**Background**

Fire crews lose minutes getting to small fires on roofs, slopes and balconies. They need a battery quadcopter that watches the fire through a stabilised ball camera at its nose and drops dry-powder extinguishing balls from a rack underneath. It rides in a fire vehicle and is set up by hand at the roadside.

**Goals**

- Carry six balls and release any of them on command. No ball may fall if power fails.
- Rated payload 10 kg; motor diagonal 1,500 mm.
- Full thrust at least 1.5 times the weight with 10 kg on board. Each motor mount must bear 190 N upward in a gust.
- Take-off mass 32.5 kg with battery and six balls.
- 51.8 V supply; 5,350 W in hover with six balls, for at least 10 minutes, landing with a fifth of the charge left.
- Camera: pan 130° each way, tilt from 25° above level to straight down, horizon held while the craft leans 20°.
- Control and video over 5 km in clear sight.
- Stow without tools in a locker 850 × 850 × 800 mm.
- Land at 1.5 m/s undamaged, with 150 mm of free ground under the balls.

**Constraints**

- The balls are a stock item: 158 mm across, 1.3 kg, with a hanging eye 5 mm thick and 12 mm wide. Its hole is 7 × 11 mm and tops out 103 mm above the ball's centre.
- Rain, hose spray, smoke and grit.
- 100 craft a year. A premium product: reliability comes before piece price, but tooling must suit the volume.
- The maker does not work carbon-fibre plate or tube.
- The maker is a small aircraft builder with its own machining and assembly. Local suppliers offer casting, moulding, printing, sheet work, extrusion, forming, wood and plastics cutting, springs, finishing and circuit boards.

## Design

**What the flight asks for**

1. **Design mass.** Without carbon fibre I don't expect to reach 32.5 kg, so I size the drives for 38 kg with six balls and leads. Hover then takes 38 × 9.81 / 4 = 93 N a rotor. With 10 kg instead of the balls' 7.8 kg, the craft weighs 40.2 kg and needs 99 N.

2. **Structural case.** The gust load is 190 N at 750 mm from the centre. At the middle of the arm root's screws, 164 mm out, that is 190 × 0.586 = 111 N m.

**Lifting 38 kg on a 1,500 mm diagonal**

3. **Propellers 880 mm across.** Neighbouring rotors stand 1,061 mm apart, so the tips clear by 181 mm. The pitch is a fine 254 mm. I estimate the arms' bending modes at 30 to 38 Hz; this pitch puts hover at 46 Hz empty and 52 Hz loaded. A coarser pitch would turn slower, toward those modes.

4. **Direct-drive outrunners.** A gearbox would add wear and grit traps. Loaded hover needs 3.5 N m, and 3.7 N m with 10 kg, against 4.7 N m rated. Full thrust of 170 N needs 6.4 N m against a 7.5 N m peak. Two 6002 bearings carry each 15 mm shaft. The steel ring is 2.2 mm thick behind the magnets to return their flux, and 0.9 mm elsewhere.

5. **Battery: 14 cells, 28 Ah.** Shaft power is 4 × 3.5 × 2π × 52 = 4.6 kW, and I allow 5.35 kW at the pack, or 103 A. Using 80% of 28 Ah gives 13 minutes.

**Folding into the locker**

6. **Arms fold down.** Plug-in arms would put heavy-current connectors into every set-up. Arms folded sideways at one height would cross each other along the body. Folded down, the arm's tip hangs 537 mm under a pin that is 569 mm high, so it clears the ground by 32 mm. A pin nearer the centre than 261 mm would put the lamp in the ground; mine is at 293 mm.

7. **A joint that thrust closes.** The pin lies 35 mm under the tube's axis. Thrust presses the arm's face on the barrel's tip, 57 mm above the pin, and pulls on the link. In the gust case that is 190 × 0.457 / 0.057 = 1.5 kN, which puts 27 MPa of shear in the 6 mm pin. Bending governs: springs and friction plates part link and bushes by 3.9 mm, so it is 762 N × 12.9 mm / 21.2 mm³ = 464 MPa, and the pin's grade must be fixed to suit. A hand-turned M58 × 2 sleeve draws a 1-in-10 taper over two half cones, and a spring catch bars it from unscrewing. Disc springs and friction plates give 8 N m, so a released arm doesn't drop freely.

8. **Arm tubes 45 × 1 mm, 6061-T6.** At the hinge socket's mouth the moment is 190 × 0.363 = 69 N m. On 1,490 mm³ that is 46 MPa. The edge of the 18 mm lead hole sees about 3 × 33 = 100 MPa, against 276 MPa at yield. A thicker wall would add mass to all four arms with no need for the strength.

**A body that takes the arms' moment**

9. **Two plates 80 mm apart.** Each 7075 root socket turns 111 N m into 111 / 0.08 = 1.4 kN in each plate. The upper plate is in compression, so it is 1.5 mm 7075 sheet, with twelve standoffs against buckling. Whether the 30 mm strips between its hatches hold isn't shown yet. The lower one is in tension and is 3 mm phenolic laminate, about half as dense as aluminium and insulating under the power board. A cast body would need tooling that 100 a year doesn't justify.

10. **Battery in a cage below.** On top, it would lift the centre of mass and put the canopy in the way of every change. Below, it slides in from behind. Rails under the root sockets carry the cage, so its load goes straight to the arms.

**Letting go of a ball, and only then**

11. **One pin a ball.** A common gate couldn't choose a ball, and plain electromagnets would drop them all when power fails. Each ball hangs on a 4 mm pin. A servo draws it 12 mm through a crank in a cross slot. Shut, the crank stands on dead centre, so a push on the pin can't turn the servo. Stall torque of 1 N m on 12 mm gives 83 N; friction at eye and guides under a 1.3 kg ball at 1.8 g is about 2 × 0.3 × 23 = 14 N.

12. **Corner latches turned 40°.** Unturned, their servos would overrun the rack plate's straight end.

**Seeing past the rack**

13. **Camera ahead of the cage, on four soft dampers.** Pan is ±150°, roll ±40°, tilt 45° up and 110° down, with stops 2° further so that the wires can't wind up. Tilt goes 20° beyond the brief's 25° up and straight down: held to those bare angles, a craft leaning 20° along the view would see only 5° up or 70° down. The camera's wires twist 110° over 14 mm, more gently than the pan's 150° over 12 mm. Pan moves roughly 0.6 kg at 60 mm. Reaching 100°/s in 0.1 s takes about 0.04 N m, against 0.1 N m rated.

**Standing on rough ground**

14. **Two ladders on skids.** Legs are 20 × 1.5 mm 7075 tube, splayed 20°, with a stay to the rack at 397 mm along the leg. A leg yields at 375 mm³ × 503 MPa = 189 N m, which is 1.4 kN of ground force a leg. Slit tees clamp the legs, so no hole lies where they bend most, and one leg can be changed alone once its ladder is off.

**Cables and weather**

15. Two 10.5 mm battery leads enter the tail by glands. The compass sits in the nose, away from them. Power and signal leads run inside each arm with two loose turns to take up the fold. The gimbal has its own converter. Baffle, drains and O-rings guard body and lamps against spray; the release board and servos on the rack have no seal or coating in the model yet.

**Making 100 a year**

- Laminate plates and cage walls: routed flat, with rounded inside corners.
- Upper plate, sensor tray, hub caps and controller covers: laser-cut sheet.
- Arms, legs and skids: sawn tube, with any holes drilled in jigs.
- Hinges, sockets, motor parts and hubs: turned or milled, with bearing seats bored in one chucking.
- Cage posts and pod clamps: extruded, because one section serves their whole length.
- Walls, tees and gimbal shells: printed PA12; no tool for many shapes.
- Canopy: vacuum-formed 1.5 mm ABS with 3° of draft.
- Ball holders (600 a year) and lenses (400): injection-moulded, with thin walls and draft.
- Skid caps: moulded rubber.
- Bought: motor sets, blades, speed controllers, battery, servos, gimbal motors, camera, avionics, bearings and fasteners.

**Assembly and service**

1. Build the motors, then the arms with leads inside; join them to their roots.
2. Fit the power board, converters and radio to the lower plate, then the four arms.
3. Hang the cage; add floor, tray and the finished rack.
4. Bolt on both ladders, then the ball holders.
5. Fit walls and upper plate with the flight controller.
6. Hang the gimbal; fit canopy, balanced propellers, battery, door and plug.
7. Load the balls with the motors disarmed.

With the canopy off, hatches reach the arms' lugs, and holes in the upper plate reach the leg sockets' screws.

**Check against the brief**

- Six balls, chosen singly, held without power: met by the dead-centre crank; release under smoke and grit to be tested.
- Payload 10 kg: to be tested; hover takes 79% of rated torque.
- Diagonal 1,500 mm: met, 2 × 750 mm.
- Thrust ratio 1.5: to be tested; 680 / 394 = 1.7 by calculation.
- 190 N a mount: to be tested; tube stress is low, but the pin's grade and the upper plate's buckling must be settled before release.
- Mass 32.5 kg: missed, at about 38 kg. This is the price of aluminium and phenolic. A battery for just 10 minutes would save only some 2 kg, so the buyer must say before release: may the craft weigh 38 kg, or which need may give way?
- 51.8 V: met, 14 × 3.7 V. 5,350 W and 10 minutes: to be tested; 13 minutes calculated.
- Camera angles: met: pan ±150°, tilt 25 + 20 = 45° up and 90 + 20 = 110° down, so that 25° up and straight down remain when the craft leans 20° along the view. Roll of ±40° holds the horizon. Near 130° of pan the cage and the balls fill part of the picture, and at 110° down the front balls and their holders do too. At 45° up the front rotors cross the picture's sides; the gimbal plate's front edge stays 31° above the middle of the view, but near 45° of pan its corners come down to 21°. Near 64° of pan to either side a front motor and its pod block the middle of the view from about 17° to 31° up, and at 45° up their rotor crosses it.
- 5 km: to be tested; the radio is rated for it, and its antennas hang below the rack.
- Locker of 850 × 850 × 800 mm: met, about 720 × 720 × 700 mm with arms and blades folded, without tools.
- Landing at 1.5 m/s: to be tested; I estimate that the legs yield near 1.7 m/s. That is 4 × 1,400 / 373 = 15 g, while the sleeves keep the arm joints shut only to 24 / 9 = 2.7 g downward, so the joints' strength in this shock must be worked out first.
- Ground under the balls, 150 mm: met, 253 − 79 = 174 mm.
- Stock ball: met; its 5 × 12 mm eye enters a 7 × 15 mm jaw, and its hole takes the 4 mm pin.
- Rain, spray, smoke and grit: to be tested; the motors are open to cooling air, and the release board and servos must be sealed first.
- No carbon-fibre plate or tube: met with phenolic and aluminium.
- Cost and tooling at 100 a year: not costed; only the ball holders and lenses need injection moulds.

One weakness stays. The rotors pass through the arms' modes on spinning up and at low thrust, so bells and propellers must be balanced. Since friction at the pivots can leave the blades unevenly spread, the arms' shake must also be measured before release, from standstill to full thrust, with the blades folded and reopened between runs.

design.py (build123d, millimetres) builds the pieces and their assembly, and ends with product, the parts list, where each made piece names the folder of its shop programs. Its other words: bodies: what moves as one, the first standing still; joins: how the copies of a body hold; joints: a tree, each at 0 in the pose drawn; stops: copies that meet at the end of a range; followers: pushed along until they touch; cables: drawn only; order: each copy with the way it comes from, and how far; show: about six seconds of the product at work; bends: pressed aside as the other moves; yearly: how many are made in a year; spec: the ratings, loads, sizes and flows of such a product; drives: what moves each axis; tools: tool points with their payload; balances: it walks, flies, swims or balances. Part 1 of 4:

FILE: design.py
"""Firefighting quadcopter: four folding arms, a three-axis ball camera and a rack of six extinguishing balls."""

import math
from itertools import chain

from build123d import *


# ---- Layout: the camera looks toward -y
MOTOR_R = 750  # centre to rotor
ARM_Z = 604  # height of the arms' axes
ROOT_R = 188  # centre to the body's corner faces
HINGE_R = 293  # centre to the fold pins
ARM_ANGLES = {"front right": 315, "rear right": 45, "rear left": 135, "front left": 225}
ROTOR_ANGLES = (-9, 0, 28, 28)
ROTOR_SENSE = (1, -1, 1, -1)  # 1 turns anticlockwise, seen from above
PLATE, SHEET = 3, 1.5  # laminate, aluminium
TUBE_D, LEG_D, TUBE_WALL, LEG_WALL = 45, 20, 1, 1.5
TUBE_SEAT, LEG_SEAT, CLAMP_SEAT = TUBE_D + 0.3, LEG_D + 0.2, TUBE_D + 0.1  # bores for drawn tube with a glue line; the pod's slit bore
PITCH = {2.5: 0.45, 3: 0.5, 4: 0.7, 6: 1.0}  # ISO coarse threads
CLEAR = {2.5: 2.9, 3: 3.4, 4: 4.5, 6: 6.1}
PILOT = {2.2: 1.8, 2.9: 2.4}  # for tapping screws
SINK = {3: 6.8, 4: 9}  # ISO 10642
DRILL_POINT = 140

# ---- Centre body
LOWER_Z, DECK_H = 553, 80
DECK_Z = LOWER_Z + PLATE
UPPER_Z = DECK_Z + DECK_H
END_Y, SIDE_X = 199, 156
CORNER = ROOT_R * math.sqrt(2)  # x + y along a corner face
WALL, WALL_H, WALL_GAP, WALL_LAP = 2, DECK_H - 0.2, 0.3, 6  # the side walls lap behind the root sockets' flanges
END_POST, SIDE_POST, INNER_POST = (60, 188), (148, 45), (45, 72)  # standoffs; the inner ones, beside the hatches, keep the upper plate from buckling
STANDOFF_D = 6
VENTS, VENT_PITCH, VENT_W, VENT_H = 7, 14, 9, 31
BAFFLE, BAFFLE_T = (102, 7.2, 44), 1.2  # keeps the spray that enters the vents off the boards
DRAINS = [(-30, -194), (30, -194), (-147, 0), (147, 0), (0, 190)]  # two in the baffle, three in the bay
HATCH, SIDE_HATCH, SIDE_HATCH_X = (60, 116), (52, 110), 86  # openings in the upper plate
POWER_BOARD, POWER_Y, POWER_HOLES, POWER_LIFT, POWER_T = (188, 100), -15, (168, 88), 10, 2.4
ARM_FEEDS = ((70, 24), (86, 12))  # an arm's inner and outer lug, under a side hatch
TERMINAL, AUX_PLUGS, MONITOR_PLUG = (13, 22), [(34, -42), (-34, -42)], (-54, 15)  # on the power board
FEED_D, FEED_Z, ENTRY_D, ENTRY_PITCH = 10.5, 588, 20, 36  # the battery's leads, and their M20 glands in the tail
BOARD = 1.6
MODULE, MODULE_HOLES, MODULE_Y = (84, 46, 20), (74, 36), 125  # converter in front, radio behind
GIMBAL_SUPPLY, GIMBAL_SUPPLY_HOLES, GIMBAL_SUPPLY_X = (28, 60, 16), (20, 50), -125  # the gimbal's own converter
RACK_HOLE, GIMBAL_HOLE, GROMMET_HOLE = (78, 45), (0, -176), 16
TRAY, TRAY_DAMPERS, PILOT_BOX, PILOT_HOLES = (108, 96), (90, 78), (56, 84, 18), (46, 74)
GNSS_Y, GNSS_D, GNSS_H, GNSS_HOLES = -145, 62, 17, 40  # in the nose, where the battery's current doesn't turn its compass
DAMPER_D, DAMPER_H, DAMPER_HEAD = 17, 15, 2
DAMPER_HOLE, DAMPER_BORE, DAMPER_SLACK = 8, 4, 3  # the slack is the gimbal's drop on to its safety pins

# ---- Canopy
CANOPY_Z, CANOPY_WALL, CANOPY_DRAFT = 604, 1.5, 3
CANOPY_PLAN = ((73, 213), (177, 109))  # corners of one quarter, at the rim
ROOF = {  # by y: where the shoulder lies in x; the heights of the crown, the shoulder, the flank and the eaves
    -220: (124, 653, 652, 646, 638), -165: (124, 668, 671, 664, 654), -110: (121, 677, 681, 670, 657), -55: (118, 683, 688, 671, 653), 0: (114, 686, 693, 672, 650),
    55: (107, 688, 694, 668, 645), 110: (97, 686, 688, 654, 639), 165: (86, 674, 671, 640, 630), 220: (76, 653, 651, 634, 621)}
EAVES_X, FACET = 190, ((176, -104, 655), (176, 100, 637), (158, -25, 668))  # three points of the bevel along each side
CANOPY_CORNER, CANOPY_EDGE = 9, 4.5
ARCH_R, ARCH_REACH, ARCH_WAYS = 35, 92, (-1, 1, -1, 1)  # cut-out over each arm, and how far and which way it runs toward nose or tail
CANOPY_POST_H, DIMPLE_D = 20, 11

# ---- Root socket: x along the arm from the body's corner face, z from the arm's axis
SOCKET_L, SOCKET_OD, SOCKET_FOOT = 40, 50, 33
SOCKET_LOW, SOCKET_HIGH = DECK_Z - ARM_Z, UPPER_Z - ARM_Z
SOCKET_FLANGE, SOCKET_FLANGE_T = 66, 2.5
COLLAR_D, COLLAR_BORE, COLLAR_L, COLLAR_DEPTH = 62, 52.2, 16, 13  # the barrel stops on the collar's floor
SOCKET_BOLTS = [(x, y) for x in (-34, -14) for y in (-12, 12)]
SOCKET_PIN_X, SOCKET_THREAD, SOCKET_VOID_Z, SOCKET_VOID_D, SOCKET_VOID_L = -24, 9.2, -35, 16, 34
SOCKET_WAIST_Z, SOCKET_WAIST_D = -28, 13
ROOT_TUBE_R, ROOT_TUBE_L = 148, 118

# ---- Hinge: x along the arm from the fold pin
# Barrel and socket each end in half a cone, and the sleeve's taper grips both. It lifts the socket's half, so the arm's face is pressed on the
# barrel's tip, 57 over the pin, and the link is in tension: the way that thrust loads them. Pin and tip carry the 64 N m of full thrust (1.1 kN).
# 8 N m on the sleeve wedge the halves with 650 N, which keeps the joint shut against 24 N m downward; the arm's weight gives 9.
PIN_Z, PIN_D, FOLD = -35, 6, 90
PIN_L, PIN_THREAD, PIN_PLAY = 44, 9, 0.03
BARREL_D, BARREL_START, BARREL_BORE = 52, -102, TUBE_D - 1
BARREL_SEAT_END = ROOT_TUBE_R + ROOT_TUBE_L - HINGE_R
SIDE_SCREWS_X, TOP_SCREWS_X, SPOT, BADGE_D, BADGE_DEPTH = (-71, -50), (-67, -34), 0.5, 12, 0.8
NOSE_D, NOSE_PITCH, NOSE_START, NOSE_END, NOSE_BORE = 58, 2, 9, 24, 47  # M58 x 2, for the sleeve
SCARF_X, SCARF_GAP, TAPER, TAPER_END, TAPER_D = (25, 49), 1, 1 / 10, 50, 52.3  # the half cones, and their taper's small end
FORK_D, FORK_BORE, FORK_START, FORK_W, FORK_LOW, FORK_PAD, FORK_SCREW_X = 62, BARREL_D + 0.1, -15, 46, -48, 34, -3
GUSSET_X, GUSSET_TOP, HEEL, HEEL_L = -24, -23, 8.5, 12.5  # the link's heel stops the fold
FORK_SLOPES = [((GUSSET_X, -31), (-13, FORK_LOW)), ((NOSE_START, FORK_LOW + 5), (NOSE_START - 5, FORK_LOW))]
LINK_W, LINK_SLOT, LINK_LOW, LINK_T, LINK_END, LINK_SCREWS_X, LINK_PIN_Y = 17.6, 17.8, -24.3, 10, 54, (31, 45), 5
LINK_CORNER = 3.2  # what the cutter leaves
BUSH_D, BUSH_L, BUSH_SINK_D, BUSH_SINK = 14, 12.5, 8, 1.5
# The pin's screws draw the bushes on to four disc springs a side. Their 2.6 kN on the friction plates give 8 N m: as much work over the fold as the arm's fall, 12 J.
FORK_SLOT, FRICTION_T, FRICTION_Z = 20, 1, (-12, 10)
DISCS, DISC_D, DISC_BORE, DISC_T, DISC_RISE = 4, 12.5, 6.2, 0.7, 0.07  # DIN 2093 A, as fitted
DISC_Y = LINK_W / 2 + FRICTION_T
BUSH_Y = DISC_Y + DISCS * DISC_T + DISC_RISE
STUB_START, STUB_END, STUB_SEAT, STUB_PIN_X = SCARF_X[0] + SCARF_GAP, 94, 55, 76
STUB_WAIST_X, STUB_WAIST_D = (SCARF_X[1] - 0.5, 72), 50.5
STUB_WAY, STUB_FLAT, WAY_BREAK = 43, 8, 1.5  # the cables' way, flat over the link's threads, and the chamfer at its mouth
STUB_D, STUB_PIN_L = 52, 5
SLEEVE_D, SLEEVE_TAIL_D, SLEEVE_START, SLEEVE_TAPER, SLEEVE_END, SLEEVE_TURNS = 63, 59, 11.5, (54, 64), 86, 18
SLEEVE_THREAD, SLEEVE_RELIEF, SLEEVE_BORE = (16, NOSE_END), 3, NOSE_D - NOSE_PITCH
SLEEVE_KNURL = (20, 44)  # a fine knurl for the hand
SLEEVE_NOTCHES, SLEEVE_NOTCH_W = 16, 3  # for the catch
GLAND_X, SLEEVE_CORD = (82, 84.6), 2  # an O-ring keeps grit out of the sleeve, and holds it when it is slid back; it enters by the taper
GLAND_D = TAPER_D - 2 * 0.85 * SLEEVE_CORD
CATCH_T, CATCH_BEND, CATCH_SCREW_X, CATCH_X, CATCH_Y, CATCH_W = 0.4, 2, -11, (-14.5, 17.5), (-10.5, -5.2), 14  # a leaf on the fork's pad; 7 N lift it out of the sleeve
CATCH_EYE = 8  # the fork screw's head stands in it, and keeps the leaf straight
PAWL_X, PAWL_ANGLE, PAWL_L, TAB_ANGLE, TAB_L = (12.2, 15.2), 45, 5.4, 30, 5  # its pawl clicks over the notches as the sleeve is tightened, and bars the way back
ARM_TUBE_R, ARM_TUBE_L, LEAD_HOLE = HINGE_R + STUB_SEAT, 440, 18

# ---- Pod: x along the arm from the rotor's axis
CLAMP_X, CLAMP_D, DECK_W, DECK_TOP, DECK_T, WEB_W, DECK_R = (-68, 48), 52, 76, 28, 4, 42, 45
DECK_POCKET, DECK_POCKET_DEPTH = (86, 33), 3.5
EAR_W, EAR_LOW, SLIT, EAR_GAPS, EAR_GAP_TOP, EAR_GAP_R = 18, -37, 2, ((-90, -55), (26, 38.5)), -26.3, 4.5
PINCH_X, PINCH_Z = (-49, -15, 18), -31.5
CLAMP_SLOTS_X, CLAMP_SLOT_W, CLAMP_SLOT_Z = (-30, 0, 32), 5, (-17, 11)
CLAMP_PINS_X, CLAMP_SLOT_Y, CLAMP_THREAD = (-52, 10), 13, 7
FOOT_R, FOOT_ANGLES = 38, (60, 120, 240, 300)  # motor screws
BRACKET_X, BRACKET_W, BRACKET_Z, BRACKET_T, BRACKET_SCREWS = (-52, 24), 44, -45, 3.5, [(-33, -5), (2, -5)]
LENS_D, LENS_FLANGE, LENS_BODY_D, LENS_L, LENS_WALL, LENS_RIBS = 52, 5, 47, 32, 2, 8
LENS_SCREWS = [(17, 23), (-5, -31)]  # y, z
LIGHT_D, LENS_RECESS, KEY_W, KEY_R = 47, 3.2, 4, 27  # the board's tab keys it in the lens
CASE_X, CASE_W, CASE_LOW, CASE_TOP, CASE_BEVEL, CASE_WALL, CASE_CEILING = (-214, -85), 50, 8, 59, 8, 1.6, 52
CASE_LUG, ROOM_X = 12, (CASE_X[0] + 3, CASE_X[1] - 2.5)  # width of the lugs and their strap; the room inside
PAD_X, PAD_W, PAD_H, PAD_ROOF = (-205, -150), 34, 6, 3
FIN_GAPS, FIN_GAP, FIN_PITCH, FIN_DEPTH, FIN_X = 5, 3, 5, 5, (-145, -95)
TONGUE_END, TONGUE_T, TONGUE_SCREWS, PHASE_Z, PHASE_D, TUNNEL_TOP = -58.5, 10, [(-63.5, -16), (-63.5, 16)], 38.5, 11, 47
STRAP_Y, STRAP_W, STRAP_T, LUG_TOP, STRAP_THREAD, ESC_THREAD = 29, 65, 3, 24, 8, 5
ESC_X, ESC_SIZE, ESC_HOLES, COVER_Z, COVER_T, LEAD_X = -145, (104, 42), (92, 30), 26, 1.5, -172

# ---- Motor: z from the arm's axis
MOTOR_D, BASE_RIM, BASE_FLOOR, BELL_Z, BELL_TOP, BOSS_D, BOSS_TOP = 114, 50, 34, 84, 91, 42, 99
TOWER_D, TOWER_TOP, STATOR_Z, STATOR_D, STATOR_H, TEETH, POLES = 42, 80, 55, 104, 18, 36, 42
SHAFT_THREAD, SHAFT_BORE, SHAFT_BORE_L, SHAFT_PRESS, SHAFT_FILLET = 13, 10, 44, 0.04, 0.5
RECESS_R, BELL_ROOM_R, NOTCH_W = (22.5, 55), (10.5, 54.5), 12
SHAFT_D, BEARING_D, BEARING_W, BEARINGS_Z, INNER_RING_D = 15, 32, 9, (37, 69), 20.4  # 6002
CLIP_GROOVE_D, CLIP_GROOVE_W, WAVE_H = 33.7, 1.3, 1.6  # DIN 472 32
RING_D, RING_Z, SPIGOT_L = MOTOR_D, 51, 4
RING_WALL, RING_SKIRT, RING_EDGE, AIR_GAP = 2.2, 0.9, 0.4, 0.5  # the wall behind the magnets returns their flux; the skirts above and below it are thin
BASE_VENTS, BASE_VENT_R, SPOKE = 6, (25, 50), 9
AIR_SLOTS, AIR_SLOT_Z, AIR_SLOT_H, AIR_CUT_D, AIR_CUT_R = 10, 85, 3, 32, 62
INNER_SPACER, OUTER_SPACER = (19, 15.2), (31.8, 27)
SPACER_L = BEARINGS_Z[1] - BEARINGS_Z[0] - BEARING_W
BELL_WEB, PILOT_D, PILOT_H, HUB_CIRCLE = 2, 20, 3, 31

# ---- Propeller
BLADE_PIVOT, HUB_T, HUB_W, HUB_D, HUB_POST_D, HUB_CAP_T, HUB_THREAD = 40, 6, 26, 44, 12, 3, 8
PIVOT_D, PIVOT_PLAY, PIVOT_SEAT = 10, 0.04, 2.5  # each blade turns on a sleeve, which its bolt clamps to the hub
PIVOT_FLANGE_D, PIVOT_FLANGE_T, PIVOT_MOUTH = 12, 1, 7  # the mouth clears the fillet under the bolt's head
NUT_SEAT_D, NUT_SEAT = 16, 2  # sinks the blade nuts, so that the bolts pass their nylon
BLADE_ROOT_D, BLADE_ROOT_T, BLADE_WASHER_D, BLADE_WASHER_T = 28, 11.5, 24, 0.5
# A wave washer under a steel shim presses each root with 105 N, 70 to 140 over the stack's scatter: 0.15 N m of friction, enough for a stowed blade's weight.
BLADE_SPRING_BORE, BLADE_SPRING_H, BLADE_SPRING_SEAT, SHIM_T = 17.2, 1, 0.5, 0.5
BLADE_SPRING_Z = BOSS_TOP + HUB_T - BLADE_SPRING_SEAT
BLADE_Z = BLADE_SPRING_Z + BLADE_SPRING_H + SHIM_T + BLADE_WASHER_T + BLADE_ROOT_T / 2
HUB_CAP_Z = BLADE_Z + BLADE_ROOT_T / 2 + BLADE_WASHER_T
PIVOT_Z = BOSS_TOP + HUB_T - PIVOT_SEAT
PIVOT_L = HUB_CAP_Z + HUB_CAP_T - PIVOT_Z
# The pitch is fine, so that the rotors fly above the arms' bending modes (30 to 38 Hz): 46 Hz in hover without balls, 52 Hz with them.
BLADE_PITCH = 254
BLADE_SHANK = [(6, 11, 22, 10, 0), (30, 14, 30, 9, 6), (60, 19, 48, 7, 15)]  # from the pivot: leading edge, chord, thickness, pitch angle
BLADE_PLAN = [(95, 23, 62, 6), (150, 23, 61, 4.8), (220, 20, 53, 3.6), (290, 16, 43, 2.8), (345, 12, 33, 2.2), (380, 6, 23, 1.7), (400, -4, 9, 1.2)]
BLADE_ROWS = BLADE_SHANK + [(*row, math.degrees(math.atan(BLADE_PITCH / (2 * math.pi * (BLADE_PIVOT + row[0]))))) for row in BLADE_PLAN]
BLADE_FOLD = (-135, 142)  # until a blade meets the hub or its cap

# ---- Landing gear: z along a leg from the skid's axis, x outward
SKID_X, SKID_Z, SKID_L, LEG_Y, SPLAY = 339, 15, 572, 80, 20
CAP_L, CAP_END, CAP_PARTING = 54, 4, 8
TEE_D, TEE_L, BRANCH_D, BRANCH_L, BRANCH_FLOOR = 26, 36, 25, 32, 12.5
TEE_EAR, TEE_SCREW_R, TEE_SLIT, TEE_NUT_SEAT = (13, 9), 15, 1.5, 2.5  # the ears that clamp a leg: along the screw, and along the leg
SIN, COS = math.sin(math.radians(SPLAY)), math.cos(math.radians(SPLAY))
LEG_TOP, RUNG_S = (LOWER_Z - SKID_Z) / COS, 158
SHOE_X, SHOE_W, SHOE_T, SHOE_D, SHOE_L, SHOE_FLOOR, SHOE_RIVET_Z, SHOE_THREAD = (-20, 13), 32, 16, 25, 46, 14, -32, 8.2
SHOE_BORE, RIVET_HOLE, ACCESS_D = 14, 3.1, 9  # access: holes in the upper plate, over the sockets' screws
SHOE_BOLTS = [(-15, -5), (-15, 5), (4, -11), (4, 11)]

# ---- Cage and battery
CAGE_X, CAGE_Y, FLOOR_Z, POST, RAIL_W, RAIL_T, RAIL_X = 113, 162, 368, 16, 20, 5, 100.5
RAIL_HOLES, RAIL_HOLE_D, RAIL_HOLE_PITCH = 11, 12, 16  # lighten the rails between their hangers
CAGE_Z = FLOOR_Z + PLATE
CAGE_H = LOWER_Z - RAIL_T - CAGE_Z
CAGE_MID = CAGE_Z + CAGE_H / 2
POST_X, POST_Y, POST_HOLES, POST_THREAD = CAGE_X - POST / 2, CAGE_Y - POST / 2, 62, 13
PANEL, PANEL_SET, GROOVE_W, GROOVE_DEPTH = 2, 4, 2.3, 4
SLOT_PITCH, SLOT_W, SLOT_R, SLOT_FIRST, BRIDGE = 23, 15, 2.2, 7, 5
END_ROWS, SIDE_ROWS = ((-63, 25), (32, 52), (60, 81)), ((-63, -26), (-21, 18), (25, 46), (53, 81))
DOOR_ROWS = ((-80, -32), (0, 43))
BATTERY, HANDLE, BATTERY_SOCKET = (176, 290, 135), (110, 27, 16), (46, 38, 24)  # 14 cells, 28 Ah
SOCKET_Y, PLUG_L, PLUG_PITCH, PLUG_PIN = 160, 45, 22, (12, 20)  # QS12
RUNNER_X, RUNNER_H, LIP_H, LIP_T, SILL_X, SILL_H = (79, 88.5), 5, 20, 2, 66, 4  # the battery's tray
STOP_H, STOP_T, PAD, PAD_FITTED, TRAY_SCREW = 24, 3, (150, 16, 5), 3.5, (96, 128)  # the foam pad presses the battery back against the sills
KEEPER_W, KEEPER_GAP, KEEPER_FLANGE = 9.5, 1, 3  # hold the battery's front end down
BATTERY_Z = CAGE_Z + RUNNER_H
HANDLE_Z, PLUG_Z = BATTERY_Z + BATTERY[2] / 2, BATTERY_Z + BATTERY[2] + BATTERY_SOCKET[2] / 2
FLOOR_WINDOW, FLOOR_HOLES = (150, 264), [(97.5, y) for y in (RACK_HOLE[1], -104, 104)]

# ---- Rack; a release has its origin on the rack plate over its ball, and draws its pin toward -x
BEAM, BEAM_WALL, BEAM_BOLT_X, RACK_T = 25, 1, 100, 4
BEAM_RIVET_X, SPACER_STUD = 62, 10
RACK_WINDOWS = [([(0, -LEG_Y), (0, LEG_Y)], (100, 16)), ([(x, y) for x in (-86, 86) for y in (-48, 48)], (30, 24)), ([(x, y) for x in (-84, 84) for y in (-113, 113)], (36, 26))]
RACK_Z = FLOOR_Z - BEAM
BEAM_Z = RACK_Z + BEAM / 2
STAY_S = (SKID_X - CAGE_X) * SIN + (BEAM_Z - SKID_Z) * COS  # where the upper rung and the stays meet a leg
STAY_REACH = (SKID_X - CAGE_X) * COS - (BEAM_Z - SKID_Z) * SIN
FOOT_PLUG, FOOT_L, FOOT_FLOOR = 26, 40, 16
LEG_L, RUNG_L, STAY_L = LEG_TOP - SHOE_FLOOR - BRANCH_FLOOR, 2 * (LEG_Y - BRANCH_FLOOR), STAY_REACH - BRANCH_FLOOR - FOOT_FLOOR
LEG_RIVET = LEG_TOP + SHOE_RIVET_Z - BRANCH_FLOOR
BALL_X, BALL_Y, BALL_Z, BALL_D, RELEASE_TURN, DROP = 88, 173, 253, 158, 40, 160
HOLDER_TOP_D, HOLDER_MOUTH_D, HOLDER_H, HOLDER_WALL, HOLDER_EDGE = 116, 172, 84, 1.2, 8
FOAM_D, FOAM_BORE, FOAM_T = 90, 58, 12  # soft polyurethane foam; the ball dents its edge by 1
EYE_T, EYE_W, EYE_HOLE, EYE_HOLE_L = 5, 12, 7, 11  # the ball's eye and its oblong hole
JAW, JAW_L, THROAT_Z, FLARE, FUNNEL_HOLE = 7, 15, 5, 30, (21, 29)  # a funnel in holder and clevis leads the ball's eye into the jaw
CLEVIS_X, CLEVIS_W, CLEVIS_BASE, CHEEK, CHEEK_W, CHEEK_TOP = (-37, 20), 26, 6, 5, 14, 16
CLEVIS_SCREWS = [(x, y) for x in (-24, 16) for y in (-8, 8)]  # the holder's
CLEVIS_FIXINGS = [(x, 0) for x, _ in CLEVIS_SCREWS[::2]]  # its own, sunk in the rack plate
BOLT_D, BOLT_L, BOLT_TIP, BOLT_Z, SLIDER_L, SLIDER_W = 4, 45, 7.5, 11, 10, 16
SERVO_AT, HORN_R, HORN_SWING, HORN_TOP, CRANK_D, CRANK_L = (-76.5, 11), 12, 90, 16.6, 4, 4
ROD_Z, ROD_T, ROD_W, ROD_SLOT, ROD_RIM = HORN_TOP + 0.2, 3, 9, (CRANK_D + 0.3, HORN_R + CRANK_D + 1), 4
SERVO, SERVO_AXIS, SERVO_EARS, SERVO_HOLES, SERVO_UP, SERVO_DOWN = (40.4, 20), 10.1, 54.5, (49.5, 10), 10, 26.7  # standard servo
CRANK = (SERVO_AT[0] + HORN_R, SERVO_AT[1])  # shut, the crank stands on dead centre
SLIDER_X = -JAW / 2 - CHEEK - 0.5  # the slider's front face
ROD_SCREWS = [(SLIDER_X - SLIDER_L / 2, y) for y in (-4.8, 4.8)]
RELEASE_BOARD, RELEASE_Y, RELEASE_HOLES, RELEASE_LIFT, LEAD_SLOT_Y, HEADER_PITCH = (112, 27), 52.5, [(-34, -7), (34, -7)], 8, 33.5, 9.5
HEADERS_X, RELEASE_PLUG_Y = [(k - 2.5) * HEADER_PITCH for k in range(6)], 6
ANTENNAS, ANTENNA_L, ANTENNA_STUD = [(0, -102), (0, 102)], 150, 9  # they hang between the balls, below all that conducts

# ---- Gimbal: from the centre of the camera ball
GIMBAL_Y, GIMBAL_Z = -269, 373  # clear of the cage and the holders as it sways on its dampers
BAR, BAR_T, BAR_BOLTS = 20, 3, (-40, 0, 40)
BAR_TOP = CAGE_MID + POST_HOLES + 11
DAMPER_PITCH, MOUNT_W = 102, 120
MOUNT_Z = BAR_TOP - DAMPER_H - PLATE
GM_D, GM_L, GM_BORE, GM_SCREW_R, GM_GRIP = 40, 14, 8, 12, 5  # gimbal motors
PAN_Z, PAN_CASE_D, PAN_CASE_SCREW_R, DRIVER_SCREW_R, DRIVER_Z = 111, 62, 26, 18, 134
GASKET_T, GASKET_FITTED = 1.5, 1  # closed-cell foam, between the pan case and its plate
PORT_Y, PORT_W, PORT_WALL, PORT_ROOM, PORT_Z = 33, 18, 2.5, 13, 134  # a boss behind the pan case, for the gimbal's socket
PORT_D, PORT_PITCH, PORT_NOSE, PORT_GRIP, PORT_PLUG = 9, 0.5, 8, 5, (13, 25)
ROLL_Y, TILT_X, NECK_W, NECK_T, NECK_BEND = 69, 43, 36, 7, 65
NECK_Y, NECK_ROOT, NECK_KNEE, NECK_WALL = (72, 94), (16, 99.5), (78, 40), 2  # the pan arm is a closed box
PAN_RANGE, ROLL_RANGE, TILT_RANGE, OVERRUN = (-150, 150), (-40, 40), (-45, 110), 2  # each axis has a stop so far past its range
TOOTH_R, TOOTH_ARC, TOOTH_L, STOP_PIN_R, STOP_PIN_D, STOP_PIN_L = (20.8, 23.5), 20, 6, 29.5, 3, 8
CAMERA_R, CAMERA_X, CAMERA_WALL, WINDOW_Y, WINDOW_D = 60, 42, 2, -55, 44
CAMERA_BODY_X = 14
HOOD_R, HOOD_T, HOOD_ARC, ARCH_ARC, ARCH_TOP = 63, 4, (-18, 64), (44, 64), 73
CHEEK_X, CHEEK_R, CHEEK_BOSS_R, CHEEK_BOSS_ANGLES = 64, 43, 54, (-8, 54)
CARRIER_D, CARRIER_T, CARRIER_SCREW_R, OPENING_D, TRUNNION_X = 78, 3, 35.5, 65, -45
TILT_SEAT_D, TILT_SEAT_L, TRUNNION_D = 19.05, 5, 10.006  # bearing 6800: bonded outside, on a k5 seat inside
CAMERA_SCREWS = [(y, z) for y in (-21, 1) for z in (-11, 11)]

UP, DOWN, EAST, WEST, NORTH, SOUTH = (0, 0, 1), (0, 0, -1), (1, 0, 0), (-1, 0, 0), (0, 1, 0), (0, -1, 0)
STAND, HANG = (Align.CENTER, Align.CENTER, Align.MIN), (Align.CENTER, Align.CENTER, Align.MAX)
CUT = Mode.SUBTRACT


# ================================================================ Places


def at(x, y, z, up=UP):
    """The place of a screw or hole, with the head's side toward up."""
    return Location(Plane((x, y, z), z_dir=up))


def on(spots, z, up=UP):
    return [at(x, y, z, up) for x, y in spots]


def each(frames, places):
    return [frame * place for frame in frames for place in places]


def plan(places):
    return [(p.position.X, p.position.Y) for p in places]


def four(x, y, centre=(0, 0)):
    return [(centre[0] + i * x, centre[1] + j * y) for i, j in ((1, -1), (1, 1), (-1, 1), (-1, -1))]


def grid(pitches, centre=(0, 0)):
    return four(pitches[0] / 2, pitches[1] / 2, centre)


def ring(radius, angles):
    return [(radius * math.cos(math.radians(a)), radius * math.sin(math.radians(a))) for a in angles]


SIDES = [Rot(0, 0, 0), Rot(0, 0, 180)]
ALONG_X = Rot(0, 90, 0)
ARMS = [Pos(0, 0, ARM_Z) * Rot(0, 0, a) for a in ARM_ANGLES.values()]
ROOTS, HINGES, PODS = (each(ARMS, [Pos(r, 0, 0)]) for r in (ROOT_R, HINGE_R, MOTOR_R))
ROTORS = [pod * Rot(0, 0, turn - a) for pod, turn, a in zip(PODS, ROTOR_ANGLES, ARM_ANGLES.values())]
BLADE_SEATS = each(SIDES, [Pos(BLADE_PIVOT, 0, BLADE_Z)])
LADDERS = each(SIDES, [Pos(SKID_X, 0, SKID_Z) * Rot(0, -SPLAY, 0)])
LEGS = each(LADDERS, [Pos(0, -LEG_Y, 0), Pos(0, LEG_Y, 0)])
SHOES = each(LEGS, [Pos(0, 0, LEG_TOP)])
RELEASES = each(SIDES, [Pos(BALL_X, k * BALL_Y, RACK_Z) * Rot(0, 0, k * RELEASE_TURN) for k in (-1, 0, 1)])
SERVO_SEAT = Pos(*SERVO_AT) * Rot(0, 0, 90)
GIMBAL = Pos(0, GIMBAL_Y, GIMBAL_Z)
PAN_MOTOR = Location(Plane((0, 0, PAN_Z + GM_L), WEST, DOWN))
ROLL_MOTOR = Location(Plane((0, ROLL_Y + GM_L, 0), EAST, SOUTH))
TILT_MOTOR = Location(Plane((TILT_X + GM_L, 0, 0), UP, WEST))
ROLL_AXIS, TILT_AXIS = Location(Plane((0, 0, 0), EAST, NORTH)), Location(Plane((0, 0, 0), NORTH, EAST))
STOP_PIN = at(CARRIER_T - CAMERA_X, STOP_PIN_R, 0, WEST)
SLEEVE_CLAMP, BRANCH_CLAMP = Location(Plane((0, 0, TEE_L / 2), SOUTH, UP)), Location(Plane((0, BRANCH_L, 0), UP, NORTH))  # a tee's mouth, its ears toward x
TEE_SCREW, TEE_NUT = at(TEE_SCREW_R, TEE_EAR[0] / 2, -TEE_EAR[1] / 2, NORTH), Location(Plane((TEE_SCREW_R, TEE_NUT_SEAT - TEE_EAR[0] / 2, -TEE_EAR[1] / 2), UP, SOUTH))
LENS_SEAT = Location(Plane((CLAMP_X[1], 0, 0), NORTH, EAST))
KEY_SEAT = Rot(0, 0, math.degrees(math.atan2(*LENS_SCREWS[1][::-1])))

ROOT_BOLTS = plan(each(ROOTS, on(SOCKET_BOLTS, 0)))
HANGERS = [p for p in ROOT_BOLTS if abs(p[0]) < POST_X]  # these also carry the cage
SHOE_HOLES = each([Rot(0, SPLAY, 0)], on(SHOE_BOLTS, 0))
SHOE_SCREWS = plan(each(SHOES, SHOE_HOLES))
ARM_TERMINALS = [[(i * x, j * y - POWER_Y) for x, y in ARM_FEEDS[::-i * j]] for i, j in four(1, 1)]  # plus, minus
ENTRIES = [at(k * ENTRY_PITCH / 2, END_Y, FEED_Z, NORTH) for k in (1, -1)]
STANDOFFS = four(*END_POST) + four(*SIDE_POST) + four(*INNER_POST)
GIMBAL_SUPPLY_SCREWS = grid(GIMBAL_SUPPLY_HOLES, (GIMBAL_SUPPLY_X, 0))
CONVERTER_SCREWS, RADIO_SCREWS = (grid(MODULE_HOLES, (0, k * MODULE_Y)) for k in (-1, 1))
GNSS_SCREWS = [(k * GNSS_HOLES / 2, GNSS_Y) for k in (-1, 1)]
BEAM_RIVETS = four(BEAM_RIVET_X, LEG_Y)
RAIL_WINDOWS = [(0, (k - RAIL_HOLES // 2) * RAIL_HOLE_PITCH) for k in range(RAIL_HOLES)]
RELEASE_SCREWS = [(x, RELEASE_Y + y) for x, y in RELEASE_HOLES]
SERVO_SCREWS = grid(SERVO_HOLES, (SERVO_AXIS - SERVO[0] / 2, 0))
HUB_SCREWS = ring(HUB_CIRCLE / 2, (0, 90, 180, 270))
GM_SCREWS = ring(GM_SCREW_R, (30, 150, 270))
GM_BASE_SCREWS, GM_ROTOR_SCREWS = on(GM_SCREWS, -GM_GRIP, DOWN), on(GM_SCREWS, GM_L + GM_GRIP)
PAN_CASE_SCREWS = ring(PAN_CASE_SCREW_R, (30, 150, 270))
PORT = at(0, PORT_Y, PORT_Z, NORTH)
CARRIER_SCREWS = [at(-CAMERA_X, y, z, WEST) for y, z in ring(CARRIER_SCREW_R, (60, 180, 300))]
CHEEK_SCREWS = [at(-TILT_X - 5, y, z, WEST) for y, z in ring(CHEEK_BOSS_R, CHEEK_BOSS_ANGLES)]


def round_tube(x_sides, x_upright, radius):
    """Screws that point at an arm's axis: from both sides at each of x_sides, from above and below at each of x_upright."""
    return [at(x, k * radius, 0, (0, k, 0)) for x in x_sides for k in (-1, 1)] + [at(x, 0, k * radius, (0, 0, k)) for x in x_upright for k in (-1, 1)]


BARREL_SCREWS = round_tube(SIDE_SCREWS_X, TOP_SCREWS_X, BARREL_D / 2 - SPOT)
BADGES = round_tube([sum(SIDE_SCREWS_X) / 2], [], BARREL_D / 2)
STUB_PINS = round_tube([STUB_PIN_X], [], STUB_D / 2 - 0.5)
ROOT_PINS = round_tube([SOCKET_PIN_X], [], SOCKET_OD / 2)
CLAMP_PINS = round_tube(CLAMP_PINS_X, [], CLAMP_D / 2)
BOLT_SCREW = at(SLIDER_X - SLIDER_L / 2, 0, BOLT_Z + BOLT_D / 2 + 3)  # a set screw, 3 long
PIN_ENDS = [Location(Plane((0, 0, PIN_Z), EAST, side)) for side in (SOUTH, NORTH)]
CATCH_SCREW = at(CATCH_SCREW_X, 0, FORK_PAD)
LINK_SCREWS = [at(x, 0, LINK_LOW, DOWN) for x in LINK_SCREWS_X]
LINK_PIN = at(sum(LINK_SCREWS_X) / 2, LINK_PIN_Y, LINK_LOW, DOWN)
SOCKET_WAISTS = [(y, SOCKET_WAIST_Z) for y in (-SOCKET_FOOT / 2, SOCKET_FOOT / 2)]
STRAP_SCREWS = [(CASE_X[0] + CASE_LUG / 2, k * STRAP_Y) for k in (-1, 1)]


# ================================================================ Features


def shape(*corners, plane=Plane.XY):
    """A polygon; a third number rounds that corner."""
    with BuildSketch(plane) as sketch:
        Polygon(*[c[:2] for c in corners], align=None)
        for c in corners:
            if len(c) == 3:
                fillet(sketch.vertices().sort_by_distance(c[:2])[0], c[2])
    return sketch.sketch


def spin_z(*corners, mode=Mode.ADD):
    """Revolves a half section of (r, z) about z."""
    revolve(shape(*corners, plane=Plane.XZ), Axis.Z, mode=mode)


def spin_x(*corners, mode=Mode.ADD):
    """Revolves a half section of (x, r) about x."""
    revolve(shape(*corners), Axis.X, mode=mode)


def block(x, y, z, r=0, mode=Mode.ADD):
    """A box between pairs of limits, its upright corners rounded by r."""
    corners = [(a, b, r)[:3 if r else 2] for a, b in ((x[0], y[0]), (x[1], y[0]), (x[1], y[1]), (x[0], y[1]))]
    extrude(shape(*corners, plane=Plane.XY.offset(z[0])), z[1] - z[0], dir=UP, mode=mode)


def sector(frame, radii, angles, heights, mode=Mode.ADD):
    """Part of a ring about the frame's z, between pairs of limits."""
    section = shape(*[(r, heights[0]) for r in radii], *[(r, heights[1]) for r in radii[::-1]], plane=Plane.XZ)
    revolve(frame * Rot(0, 0, angles[0]) * section, frame.z_axis, angles[1] - angles[0], mode=mode)


def span(width, centre=0):
    return centre - width / 2, centre + width / 2


def peg(places, d, length):
    with Locations(*places):
        Cylinder(d / 2, length, align=HANG)


def drill(places, d, depth):
    with Locations(*places):
        Cylinder(d / 2, depth, align=HANG, mode=CUT)


def drill_blind(places, d, depth):
    point = d / 2 / math.tan(math.radians(DRILL_POINT / 2))
    drill(places, d, depth)
    with Locations(*each(places, [Pos(0, 0, -depth)])):
        Cone(0, d / 2, point, align=HANG, mode=CUT)


def tap(places, m, depth):
    """A blind thread, with the tap drill's run-on under it."""
    drill(places, m, depth)
    drill_blind(places, m - PITCH[m], depth + 2 * PITCH[m])


def countersink(places, depth, m=4):
    drill(places, CLEAR[m], depth)
    with Locations(*places):
        Cone(CLEAR[m] / 2, SINK[m] / 2, (SINK[m] - CLEAR[m]) / 2, align=HANG, mode=CUT)


def nut_pocket(places, flats, depth):
    with BuildSketch(*places) as pockets:
        RegularPolygon(flats / 2, 6, major_radius=False)
    extrude(pockets.sketch, depth, mode=CUT)


def rounds(spots, d):
    with Locations(*spots):
        Circle(d / 2, mode=CUT)


def windows(spots, size, r):
    with Locations(*spots):
        RectangleRounded(*size, r, mode=CUT)


def tube(d, bore, length):
    with BuildPart() as part:
        with BuildSketch():
            Circle(d / 2)
            Circle(bore / 2, mode=CUT)
        extrude(amount=length)
    return part.part


# ================================================================ Centre body


def body_outline():
    quarter = [(CORNER - END_Y, END_Y), (SIDE_X, CORNER - SIDE_X)]
    half = quarter + [(x, -y) for x, y in quarter[::-1]]
    return shape(*[(x, y, 2) for x, y in half + [(-x, -y) for x, y in half]])


def make_lower_plate():
    with BuildPart() as plate:
        with BuildSketch():
            add(body_outline())
            rounds(ROOT_BOLTS + SHOE_SCREWS, CLEAR[4])
            rounds(STANDOFFS + CONVERTER_SCREWS + RADIO_SCREWS + GIMBAL_SUPPLY_SCREWS + grid(POWER_HOLES, (0, POWER_Y)) + DRAINS, CLEAR[3])
            rounds([RACK_HOLE, GIMBAL_HOLE], GROMMET_HOLE)
        extrude(amount=PLATE)
    return plate.part


def make_upper_plate():
    with BuildPart() as plate:
        with BuildSketch():
            add(body_outline())
            rounds(ROOT_BOLTS, CLEAR[4])
            rounds(grid(TRAY_DAMPERS), DAMPER_HOLE)
            rounds(SHOE_SCREWS, ACCESS_D)
            rounds(STANDOFFS + GNSS_SCREWS, CLEAR[3])
            windows([(0, 0)], HATCH, 10)
            windows([(-SIDE_HATCH_X, 0), (SIDE_HATCH_X, 0)], SIDE_HATCH, 10)
            windows([(0, MODULE_Y)], (110, 80), 10)
        extrude(amount=SHEET)
    return plate.part


def end_wall():
    """Nose or tail, between two root sockets; two eyes sit on standoffs."""
    gap = (SOCKET_FLANGE / 2 + WALL_GAP) / math.sqrt(2)
    end, inset = (CORNER / 2 - gap, CORNER / 2 + gap), WALL / math.sqrt(2)
    half = [(CORNER - END_Y, END_Y, 4), end, (end[0] - inset, end[1] - inset), (CORNER - END_Y - WALL * math.tan(math.pi / 8), END_Y - WALL, 1.5)]
    eyes = [(k * END_POST[0], END_POST[1]) for k in (-1, 1)]
    with BuildPart() as wall:
        with BuildSketch():
            add(shape(*half, *[(-c[0], *c[1:]) for c in half[::-1]]))
            with Locations(*eyes):
                Circle(STANDOFF_D / 2 + 2)
                Rectangle(WALL, END_Y - END_POST[1] - 1, align=(Align.CENTER, Align.MIN))
            rounds(eyes, STANDOFF_D + 0.4)
            with Locations(*[Pos(k * (end[0] - 9), end[1] + 9) * Rot(0, 0, 45) for k in (-1, 1)]):
                Rectangle(1.6, 1.6, mode=CUT)  # creases
        extrude(amount=WALL_H)
    return wall.part


def make_end_wall():
    (w, depth, h), inner = BAFFLE, END_Y - WALL
    with BuildPart() as wall:
        add(end_wall())
        block(span(w), (inner - depth, inner), (0, h))
        block(span(w - 2 * BAFFLE_T), (inner - depth + BAFFLE_T, inner), (0, h), mode=CUT)
        with BuildSketch(Plane.XZ.offset(-END_Y)):
            with Locations((0, 3 + VENT_H / 2)):
                with GridLocations(VENT_PITCH, 0, VENTS, 1):
                    RectangleRounded(VENT_W, VENT_H, 1.5)
        extrude(amount=WALL, mode=CUT)
    return wall.part


def make_tail_wall():
    with BuildPart() as wall:
        add(end_wall())
        drill(each([Pos(0, 0, -DECK_Z)], ENTRIES), ENTRY_D + 0.4, WALL)
    return wall.part


def make_side_wall():
    """Between two root sockets: each end is mitred to a flange's edge, and a lip laps behind the flange."""
    edge, back = -SOCKET_FLANGE / 2 - WALL_GAP, ROOT_R - SOCKET_FLANGE_T - WALL_GAP
    lip = plan(each([Rot(0, 0, 45)], on([(back, edge), (back, edge + WALL_LAP), (back - WALL / 2, edge + WALL_LAP), (back - WALL / 2, edge - WALL / 2)], 0)))
    half = [(SIDE_X, SIDE_X + edge * math.sqrt(2)), *lip, (SIDE_X - WALL, lip[-1][1] - WALL)]
    eyes = [(SIDE_POST[0], k * SIDE_POST[1]) for k in (-1, 1)]
    with BuildPart() as wall:
        with BuildSketch():
            add(shape(*half, *[(x, -y) for x, y in half[::-1]]))
            with Locations(*eyes):
                Circle(STANDOFF_D / 2 + 2)
                Rectangle(SIDE_X - SIDE_POST[0] - 1, STANDOFF_D + 1, align=(Align.MIN, Align.CENTER))
            rounds(eyes, STANDOFF_D + 0.4)
        extrude(amount=WALL_H)
    return wall.part


def make_tray():
    with BuildPart() as tray:
        with BuildSketch():
            RectangleRounded(*TRAY, 9)
            rounds(grid(TRAY_DAMPERS), DAMPER_HOLE)
            rounds(grid(PILOT_HOLES), CLEAR[3])
            windows([(-42, 0), (42, 0)], (14, 50), 5)
        extrude(amount=SHEET)
    return tray.part

def canopy_body(inset, low=0):
    """The canopy as a solid, from low under its rim; with inset, the room inside it."""
    lean = math.tan(math.radians(CANOPY_DRAFT))

    def section(z):
        back = inset + z * lean
        (x0, y0), (x1, y1) = CANOPY_PLAN
        quarter = [(x0 - back * math.tan(math.pi / 8), y0 - back), (x1 - back, y1 - back * math.tan(math.pi / 8))]
        half = quarter + [(x, -y) for x, y in quarter[::-1]]
        return shape(*[(x, y, CANOPY_CORNER - back) for x, y in half + [(-x, -y) for x, y in half]], plane=Plane.XY.offset(z))

    def row(y, shoulder, crown, ridge, flank, eaves):
        half = [(0.35 * shoulder, crown - 0.5), (0.68 * shoulder, crown - 1), (shoulder, ridge), ((shoulder + EAVES_X) / 2, flank), (EAVES_X, eaves)]
        return [Vector(x, y, z - CANOPY_Z) for x, z in [(-x, z) for x, z in half[::-1]] + [(0, crown)] + half]

    def sky(i):
        """What lies over the roof's row i, sunk square to the roof by the inset."""
        line, last = [], len(net[i]) - 1
        for j, p in enumerate(net[i]):
            normal = (net[i][min(j + 1, last)] - net[i][max(j - 1, 0)]).cross(net[min(i + 1, len(net) - 1)][j] - net[max(i - 1, 0)][j]).normalized()
            line.append(p - Vector(0, 0, inset / normal.Z))
        return Wire([Edge.make_spline(line, parameters=list(range(last + 1))), *Wire.make_polygon([line[-1], (EAVES_X, p.Y, 120), (-EAVES_X, p.Y, 120), line[0]], close=False).edges()])

    net = [row(y, *heights) for y, heights in ROOF.items()]
    a, b, c = (Vector(x, y, z - CANOPY_Z) for x, y, z in FACET)
    bevel = Plane(a, z_dir=(b - a).cross(c - a)).offset(-inset)
    seat = UPPER_Z + SHEET + CANOPY_POST_H + CANOPY_WALL - CANOPY_Z - inset
    with BuildPart() as body:
        loft([section(-low), section(95)], ruled=True)
        add(Solid.make_loft([sky(i) for i in range(len(net))]), mode=CUT)
        for k in (-1, 1):
            split(bisect_by=Plane((k * bevel.origin.X, bevel.origin.Y, bevel.origin.Z), z_dir=(k * bevel.z_dir.X, bevel.z_dir.Y, bevel.z_dir.Z)), keep=Keep.BOTTOM)
        fillet(body.faces().filter_by(lambda f: f.normal_at().Z > 0.3).edges(), CANOPY_EDGE - inset)
        with Locations(*on(four(*END_POST), seat)):  # dimples for the screws
            Cone(DIMPLE_D / 2 + inset * 0.7, DIMPLE_D / 2 + inset * 0.7 + 5, 14, align=STAND, mode=CUT)
        fillet(body.edges(Select.LAST).filter_by(lambda e: e.geom_type == GeomType.BSPLINE and e.length < 70 and min(math.dist(tuple(e.center())[:2], p) for p in four(*END_POST)) < 13), 3 - inset)
    return body.part


def arch_outline():
    """The cut over an arm, as (distance toward the nose or tail, height over the rim): an arc and a slope."""
    lean = math.acos(ARCH_R / ARCH_REACH)
    return (ARCH_R * math.cos(lean), ARCH_R * math.sin(lean)), (ARCH_REACH, 0)


def make_canopy():
    with BuildPart() as canopy:
        add(canopy_body(0))
        add(canopy_body(CANOPY_WALL, 1), mode=CUT)
        for angle, toward in zip(ARM_ANGLES.values(), ARCH_WAYS):
            face = Plane(Rot(0, 0, angle) * Location(Plane.YZ.offset(ROOT_R)))
            with BuildSketch(face):
                Circle(ARCH_R)
                Polygon((0, 0), *[(toward * u, v) for u, v in arch_outline()], (toward * ARCH_REACH, -5), (0, -5), align=None)
            extrude(amount=30, mode=CUT)
        drill(on(four(*END_POST), 70), CLEAR[3], 25)
    return canopy.part


# ================================================================ Arm root and hinge


def make_root_socket():
    with BuildPart() as socket:
        with BuildSketch(Plane.YZ.offset(-SOCKET_L)) as section:
            Circle(SOCKET_OD / 2)
            with Locations((0, (SOCKET_LOW + SOCKET_HIGH) / 2)):
                Rectangle(SOCKET_FOOT, DECK_H)
            fillet(section.vertices().filter_by(lambda v: abs(v.Y) < SOCKET_OD / 2 and abs(abs(v.X) - SOCKET_FOOT / 2) < 0.01), 7)
            rounds(SOCKET_WAISTS, SOCKET_WAIST_D)
        extrude(amount=SOCKET_L)
        block((-SOCKET_FLANGE_T, 0), span(SOCKET_FLANGE), (SOCKET_LOW, SOCKET_HIGH))
        spin_x((0, 0), (0, COLLAR_D / 2), (COLLAR_L - 1, COLLAR_D / 2), (COLLAR_L, COLLAR_D / 2 - 1), (COLLAR_L, 0))
        mouth = COLLAR_BORE / 2
        spin_x((-SOCKET_L, 0), (-SOCKET_L, TUBE_SEAT / 2), (COLLAR_L - COLLAR_DEPTH, TUBE_SEAT / 2), (COLLAR_L - COLLAR_DEPTH, mouth),
               (COLLAR_L - 0.5, mouth), (COLLAR_L, mouth + 0.5), (COLLAR_L, 0), mode=CUT)
        drill_blind([at(-SOCKET_L, 0, SOCKET_VOID_Z, WEST)], SOCKET_VOID_D, SOCKET_VOID_L)
        tap(on(SOCKET_BOLTS, SOCKET_HIGH) + on(SOCKET_BOLTS, SOCKET_LOW, DOWN), 4, SOCKET_THREAD)
        drill(ROOT_PINS, 3, STUB_PIN_L)
    return socket.part


def arm_tube(start, length, holes):
    """A length of arm tube along x, with holes given as places in the arm's frame."""
    with BuildPart() as part:
        with Locations(ALONG_X):
            add(tube(TUBE_D, TUBE_D - 2 * TUBE_WALL, length))
        for places, d in holes:
            drill(each([Pos(-start, 0, 0)], places), d, 14)
    return part.part


def make_root_tube():
    return arm_tube(ROOT_TUBE_R, ROOT_TUBE_L, [(each([Pos(HINGE_R, 0, 0)], BARREL_SCREWS), 4.1), (each([Pos(ROOT_R, 0, 0)], ROOT_PINS), 3)])


def make_arm_tube():
    pins, screws = each([Pos(HINGE_R, 0, 0)], STUB_PINS), each([Pos(MOTOR_R, 0, 0)], CLAMP_PINS)
    return arm_tube(ARM_TUBE_R, ARM_TUBE_L, [(pins, 3), (screws, 3.1), ([at(MOTOR_R + LEAD_X, 0, TUBE_D / 2 + 1)], LEAD_HOLE)])


def on_taper(x):
    return x, (TAPER_D + (TAPER_END - x) * TAPER) / 2


def barrel_section():
    """(x, r) of the hinge barrel: outside from root to tip, then inside back."""
    r, nose, lead, tip, step = BARREL_D / 2, NOSE_D / 2, 0.65 * NOSE_PITCH, SCARF_X[1], BARREL_SEAT_END + 2
    outside = [(BARREL_START, r - 0.5), (BARREL_START + 0.5, r), (NOSE_START, r), (NOSE_START, nose - lead), (NOSE_START + lead, nose), (NOSE_END - lead, nose), (NOSE_END, nose - lead),
               on_taper(NOSE_END), on_taper(tip - 0.5), (tip, on_taper(tip)[1] - 0.5)]
    inside = [(tip, NOSE_BORE / 2), (step + 3, NOSE_BORE / 2), (step, BARREL_BORE / 2), (BARREL_SEAT_END, BARREL_BORE / 2),
              (BARREL_SEAT_END, TUBE_SEAT / 2), (BARREL_START + 0.5, TUBE_SEAT / 2), (BARREL_START, TUBE_SEAT / 2 + 0.5)]
    return outside, inside


def make_hinge_barrel():
    with BuildPart() as barrel:
        spin_x(*chain(*barrel_section()))
        block(SCARF_X, span(NOSE_D), (-NOSE_D, SCARF_GAP / 2), mode=CUT)  # leaves the cone's upper half
        block((-HEEL - 3, NOSE_END + 20), span(LINK_SLOT), (-NOSE_D, -10), LINK_CORNER, CUT)  # for the link
        drill(each(BARREL_SCREWS, [Pos(0, 0, 2)]), 8, 2)  # spot faces
        drill(BADGES, BADGE_D, BADGE_DEPTH)
        drill(BARREL_SCREWS + [at(FORK_SCREW_X, 0, BARREL_D / 2)], 4, 7)
    return barrel.part


def make_hinge_fork():
    with BuildPart() as fork:
        with BuildSketch(Plane.YZ.offset(FORK_START)) as section:
            Circle(FORK_D / 2)
            Rectangle(16, FORK_PAD, align=(Align.CENTER, Align.MIN))
            Rectangle(FORK_W, -FORK_LOW, align=(Align.CENTER, Align.MAX))
            fillet(section.vertices().filter_by(lambda v: abs(math.hypot(v.X, v.Y) - FORK_D / 2) < 0.01 and 1 < abs(v.X) < FORK_W / 2 + 1), 4.5)
        extrude(amount=NOSE_START - FORK_START)
        block((GUSSET_X, FORK_START), span(FORK_W), (FORK_LOW, GUSSET_TOP))
        for high, low in FORK_SLOPES:
            extrude(shape(high, low, (high[0], FORK_LOW), plane=Plane.XZ), FORK_W / 2, both=True, mode=CUT)
        r = FORK_BORE / 2
        spin_x((GUSSET_X, 0), (GUSSET_X, r), (NOSE_START - 0.5, r), (NOSE_START, r + 0.5), (NOSE_START, 0), mode=CUT)
        block((-HEEL, NOSE_START), span(FORK_SLOT), (FORK_LOW, 0), mode=CUT)  # its floor stops the link's heel, and keys the friction plates
        drill([at(0, FORK_W / 2, PIN_Z, NORTH)], BUSH_D, FORK_W)
        drill([at(FORK_SCREW_X, 0, FORK_PAD)], 4.1, 12)
        drill([CATCH_SCREW], 3, 12)
    return fork.part


def make_hinge_link():
    top = LINK_LOW + LINK_T
    with BuildPart() as link:
        extrude(shape((-8, PIN_Z - HEEL, 8), (HEEL_L, PIN_Z - HEEL, 0.5), (HEEL_L, PIN_Z - 4, 1), (HEEL, PIN_Z + 2, LINK_CORNER), (HEEL, LINK_LOW, LINK_CORNER),
                      (LINK_END - LINK_CORNER, LINK_LOW), (LINK_END - LINK_CORNER, top), (0, top, 6), (-8, PIN_Z + 3, 6), plane=Plane.XZ), LINK_W / 2, both=True)
        drill([at(0, LINK_W / 2, PIN_Z, NORTH)], PIN_D + PIN_PLAY, LINK_W)
        countersink(LINK_SCREWS, LINK_T)
        drill([LINK_PIN], 4, LINK_T)
    return link.part


def bush_section():
    """(r, z) of the hinge bush's outside, from the springs to its outer face. It slides in the fork."""
    r = (BUSH_D - PIN_PLAY) / 2
    return [(r - 0.5, 0), (r, 0.5), (r, BUSH_L - 0.3), (r - 0.3, BUSH_L)]


def make_hinge_bush():
    with BuildPart() as bush:
        spin_z((0, 0), *bush_section(), (0, BUSH_L))
        drill([at(0, 0, BUSH_L)], PIN_D + PIN_PLAY, BUSH_L)
        drill([at(0, 0, BUSH_L)], BUSH_SINK_D, BUSH_SINK)
    return bush.part


def make_friction_plate():
    """Its straight back lies on the floor of the fork's slot."""
    (low, high), back = FRICTION_Z, 0.1 - HEEL
    with BuildPart() as plate:
        with BuildSketch():
            add(shape((back, low, 0.5), (HEEL, low, HEEL), (HEEL, high, HEEL), (back, high, 0.5)))
            rounds([(0, 0)], DISC_BORE)
        extrude(amount=FRICTION_T)
    return plate.part


def stub_section():
    """(x, r) of the hinge socket: outside from its half cone to the tube's end, then the tube's seat."""
    r, waist, (start, end) = STUB_D / 2, STUB_WAIST_D / 2, STUB_WAIST_X
    outside = [(STUB_START, on_taper(STUB_START)[1] - 0.5), on_taper(STUB_START + 0.5), on_taper(start), (start, waist), (end, waist), (end, r), (STUB_END - 1, r), (STUB_END, r - 1)]
    inside = [(STUB_END, TUBE_SEAT / 2 + 0.5), (STUB_END - 0.5, TUBE_SEAT / 2), (STUB_SEAT, TUBE_SEAT / 2)]
    return outside, inside


def make_hinge_socket():
    with BuildPart() as socket:
        spin_x(*chain(*stub_section()), (STUB_SEAT, 0), (STUB_START, 0))
        spin_x(*[(x, GLAND_D / 2) for x in GLAND_X], *[(x, NOSE_D / 2) for x in GLAND_X[::-1]], mode=CUT)
        with BuildSketch(Plane.YZ.offset(STUB_START)) as way_:
            Circle(STUB_WAY / 2)
            split(bisect_by=Plane.XZ.offset(STUB_FLAT), keep=Keep.BOTTOM)
            fillet(way_.vertices().filter_by(lambda v: abs(v.Y + STUB_FLAT) < 0.01), 6.5)
        extrude(amount=STUB_SEAT - STUB_START, mode=CUT)
        chamfer(socket.edges(Select.LAST).group_by(Axis.X)[0], WAY_BREAK)
        block(SCARF_X, span(NOSE_D), (-SCARF_GAP / 2, NOSE_D), mode=CUT)  # leaves the cone's lower half, and the face that meets the barrel's tip
        block((0, LINK_END), span(LINK_SLOT), (-NOSE_D, LINK_LOW + LINK_T), LINK_CORNER, CUT)
        drill(LINK_SCREWS + [LINK_PIN], 4, -LINK_LOW)
        drill(each(STUB_PINS, [Pos(0, 0, 2)]), 3, 6)
    return socket.part


def sleeve_section():
    """(x, r) of the lock sleeve: it screws on to the barrel's nose, which draws its taper over both half cones. Outside from mouth to tail, then inside back."""
    r, tail, guide, nut, free = SLEEVE_D / 2, SLEEVE_TAIL_D / 2, TAPER_D / 2, NOSE_D / 2, NOSE_D / 2 + 0.2
    (start, end), mouth = SLEEVE_THREAD, SLEEVE_THREAD[1] + SLEEVE_RELIEF
    outside = [(SLEEVE_START, r - 0.6), (SLEEVE_START + 0.6, r), (SLEEVE_TAPER[0], r), (SLEEVE_TAPER[1], tail), (SLEEVE_END - 1.5, tail), (SLEEVE_END, tail - 1.5)]
    inside = [(SLEEVE_END, guide + 0.5), (SLEEVE_END - 0.5, guide), on_taper(TAPER_END), on_taper(mouth + 0.5), (mouth, on_taper(mouth)[1] + 0.5),
              (mouth, free), (end, free), (end, nut), (start, nut), (start - 0.2, free), (SLEEVE_START + 0.5, free), (SLEEVE_START, free + 0.5)]
    return outside, inside


def make_lock_sleeve():
    with BuildPart() as sleeve:
        spin_x(*chain(*sleeve_section()))
        with BuildSketch(Plane.YZ.offset(SLEEVE_START)):
            with PolarLocations(NOSE_D / 2, SLEEVE_NOTCHES):
                Rectangle(10, SLEEVE_NOTCH_W)
        extrude(amount=SLEEVE_THREAD[0] - SLEEVE_START, mode=CUT)
    return sleeve.part


def catch_leaf():
    (rear, front), (far, near), half = CATCH_X, CATCH_Y, CATCH_W / 2
    with BuildSketch() as leaf:
        add(shape((rear, half, 2), (rear, -half, 2), (NOSE_START, far), (front, far), (front, near), (NOSE_START + 1, near, 2), (FORK_SCREW_X + 6, half, 2)))
        rounds([(CATCH_SCREW_X, 0)], CLEAR[3])
        rounds([(FORK_SCREW_X, 0)], CATCH_EYE)
    return leaf.sketch


def catch_outlines():
    """The catch's pawl and its finger tab, each as (along its bend, beyond it)."""
    far, near = CATCH_Y
    return [(PAWL_X[0], 0), (PAWL_X[1], 0), (PAWL_X[1], PAWL_L / 2), (sum(PAWL_X) / 2, PAWL_L), (PAWL_X[0], PAWL_L)], [(far, 0), (near, 0), (near, TAB_L, 2), (far, TAB_L, 2)]


def make_sleeve_catch():
    pawl, tab = catch_outlines()
    radii = (CATCH_BEND, CATCH_BEND + CATCH_T)
    down = Location(Plane((0, CATCH_Y[1], -CATCH_BEND), UP, WEST))  # on the axes of the two bends
    up = Location(Plane((CATCH_X[1], 0, radii[1]), DOWN, SOUTH))
    with BuildPart() as catch:
        extrude(catch_leaf(), CATCH_T, dir=UP)
        for axis, angle, outline in ((down, PAWL_ANGLE, pawl), (up, TAB_ANGLE, tab)):
            sector(axis, radii, (0, angle), [-c[0] for c in outline[:2]])
            face = Plane(axis * Rot(0, 0, angle) * Location(Plane((CATCH_BEND, 0, 0), DOWN, EAST)))
            extrude(shape(*outline, plane=face), CATCH_T, dir=face.z_dir)
    return catch.part
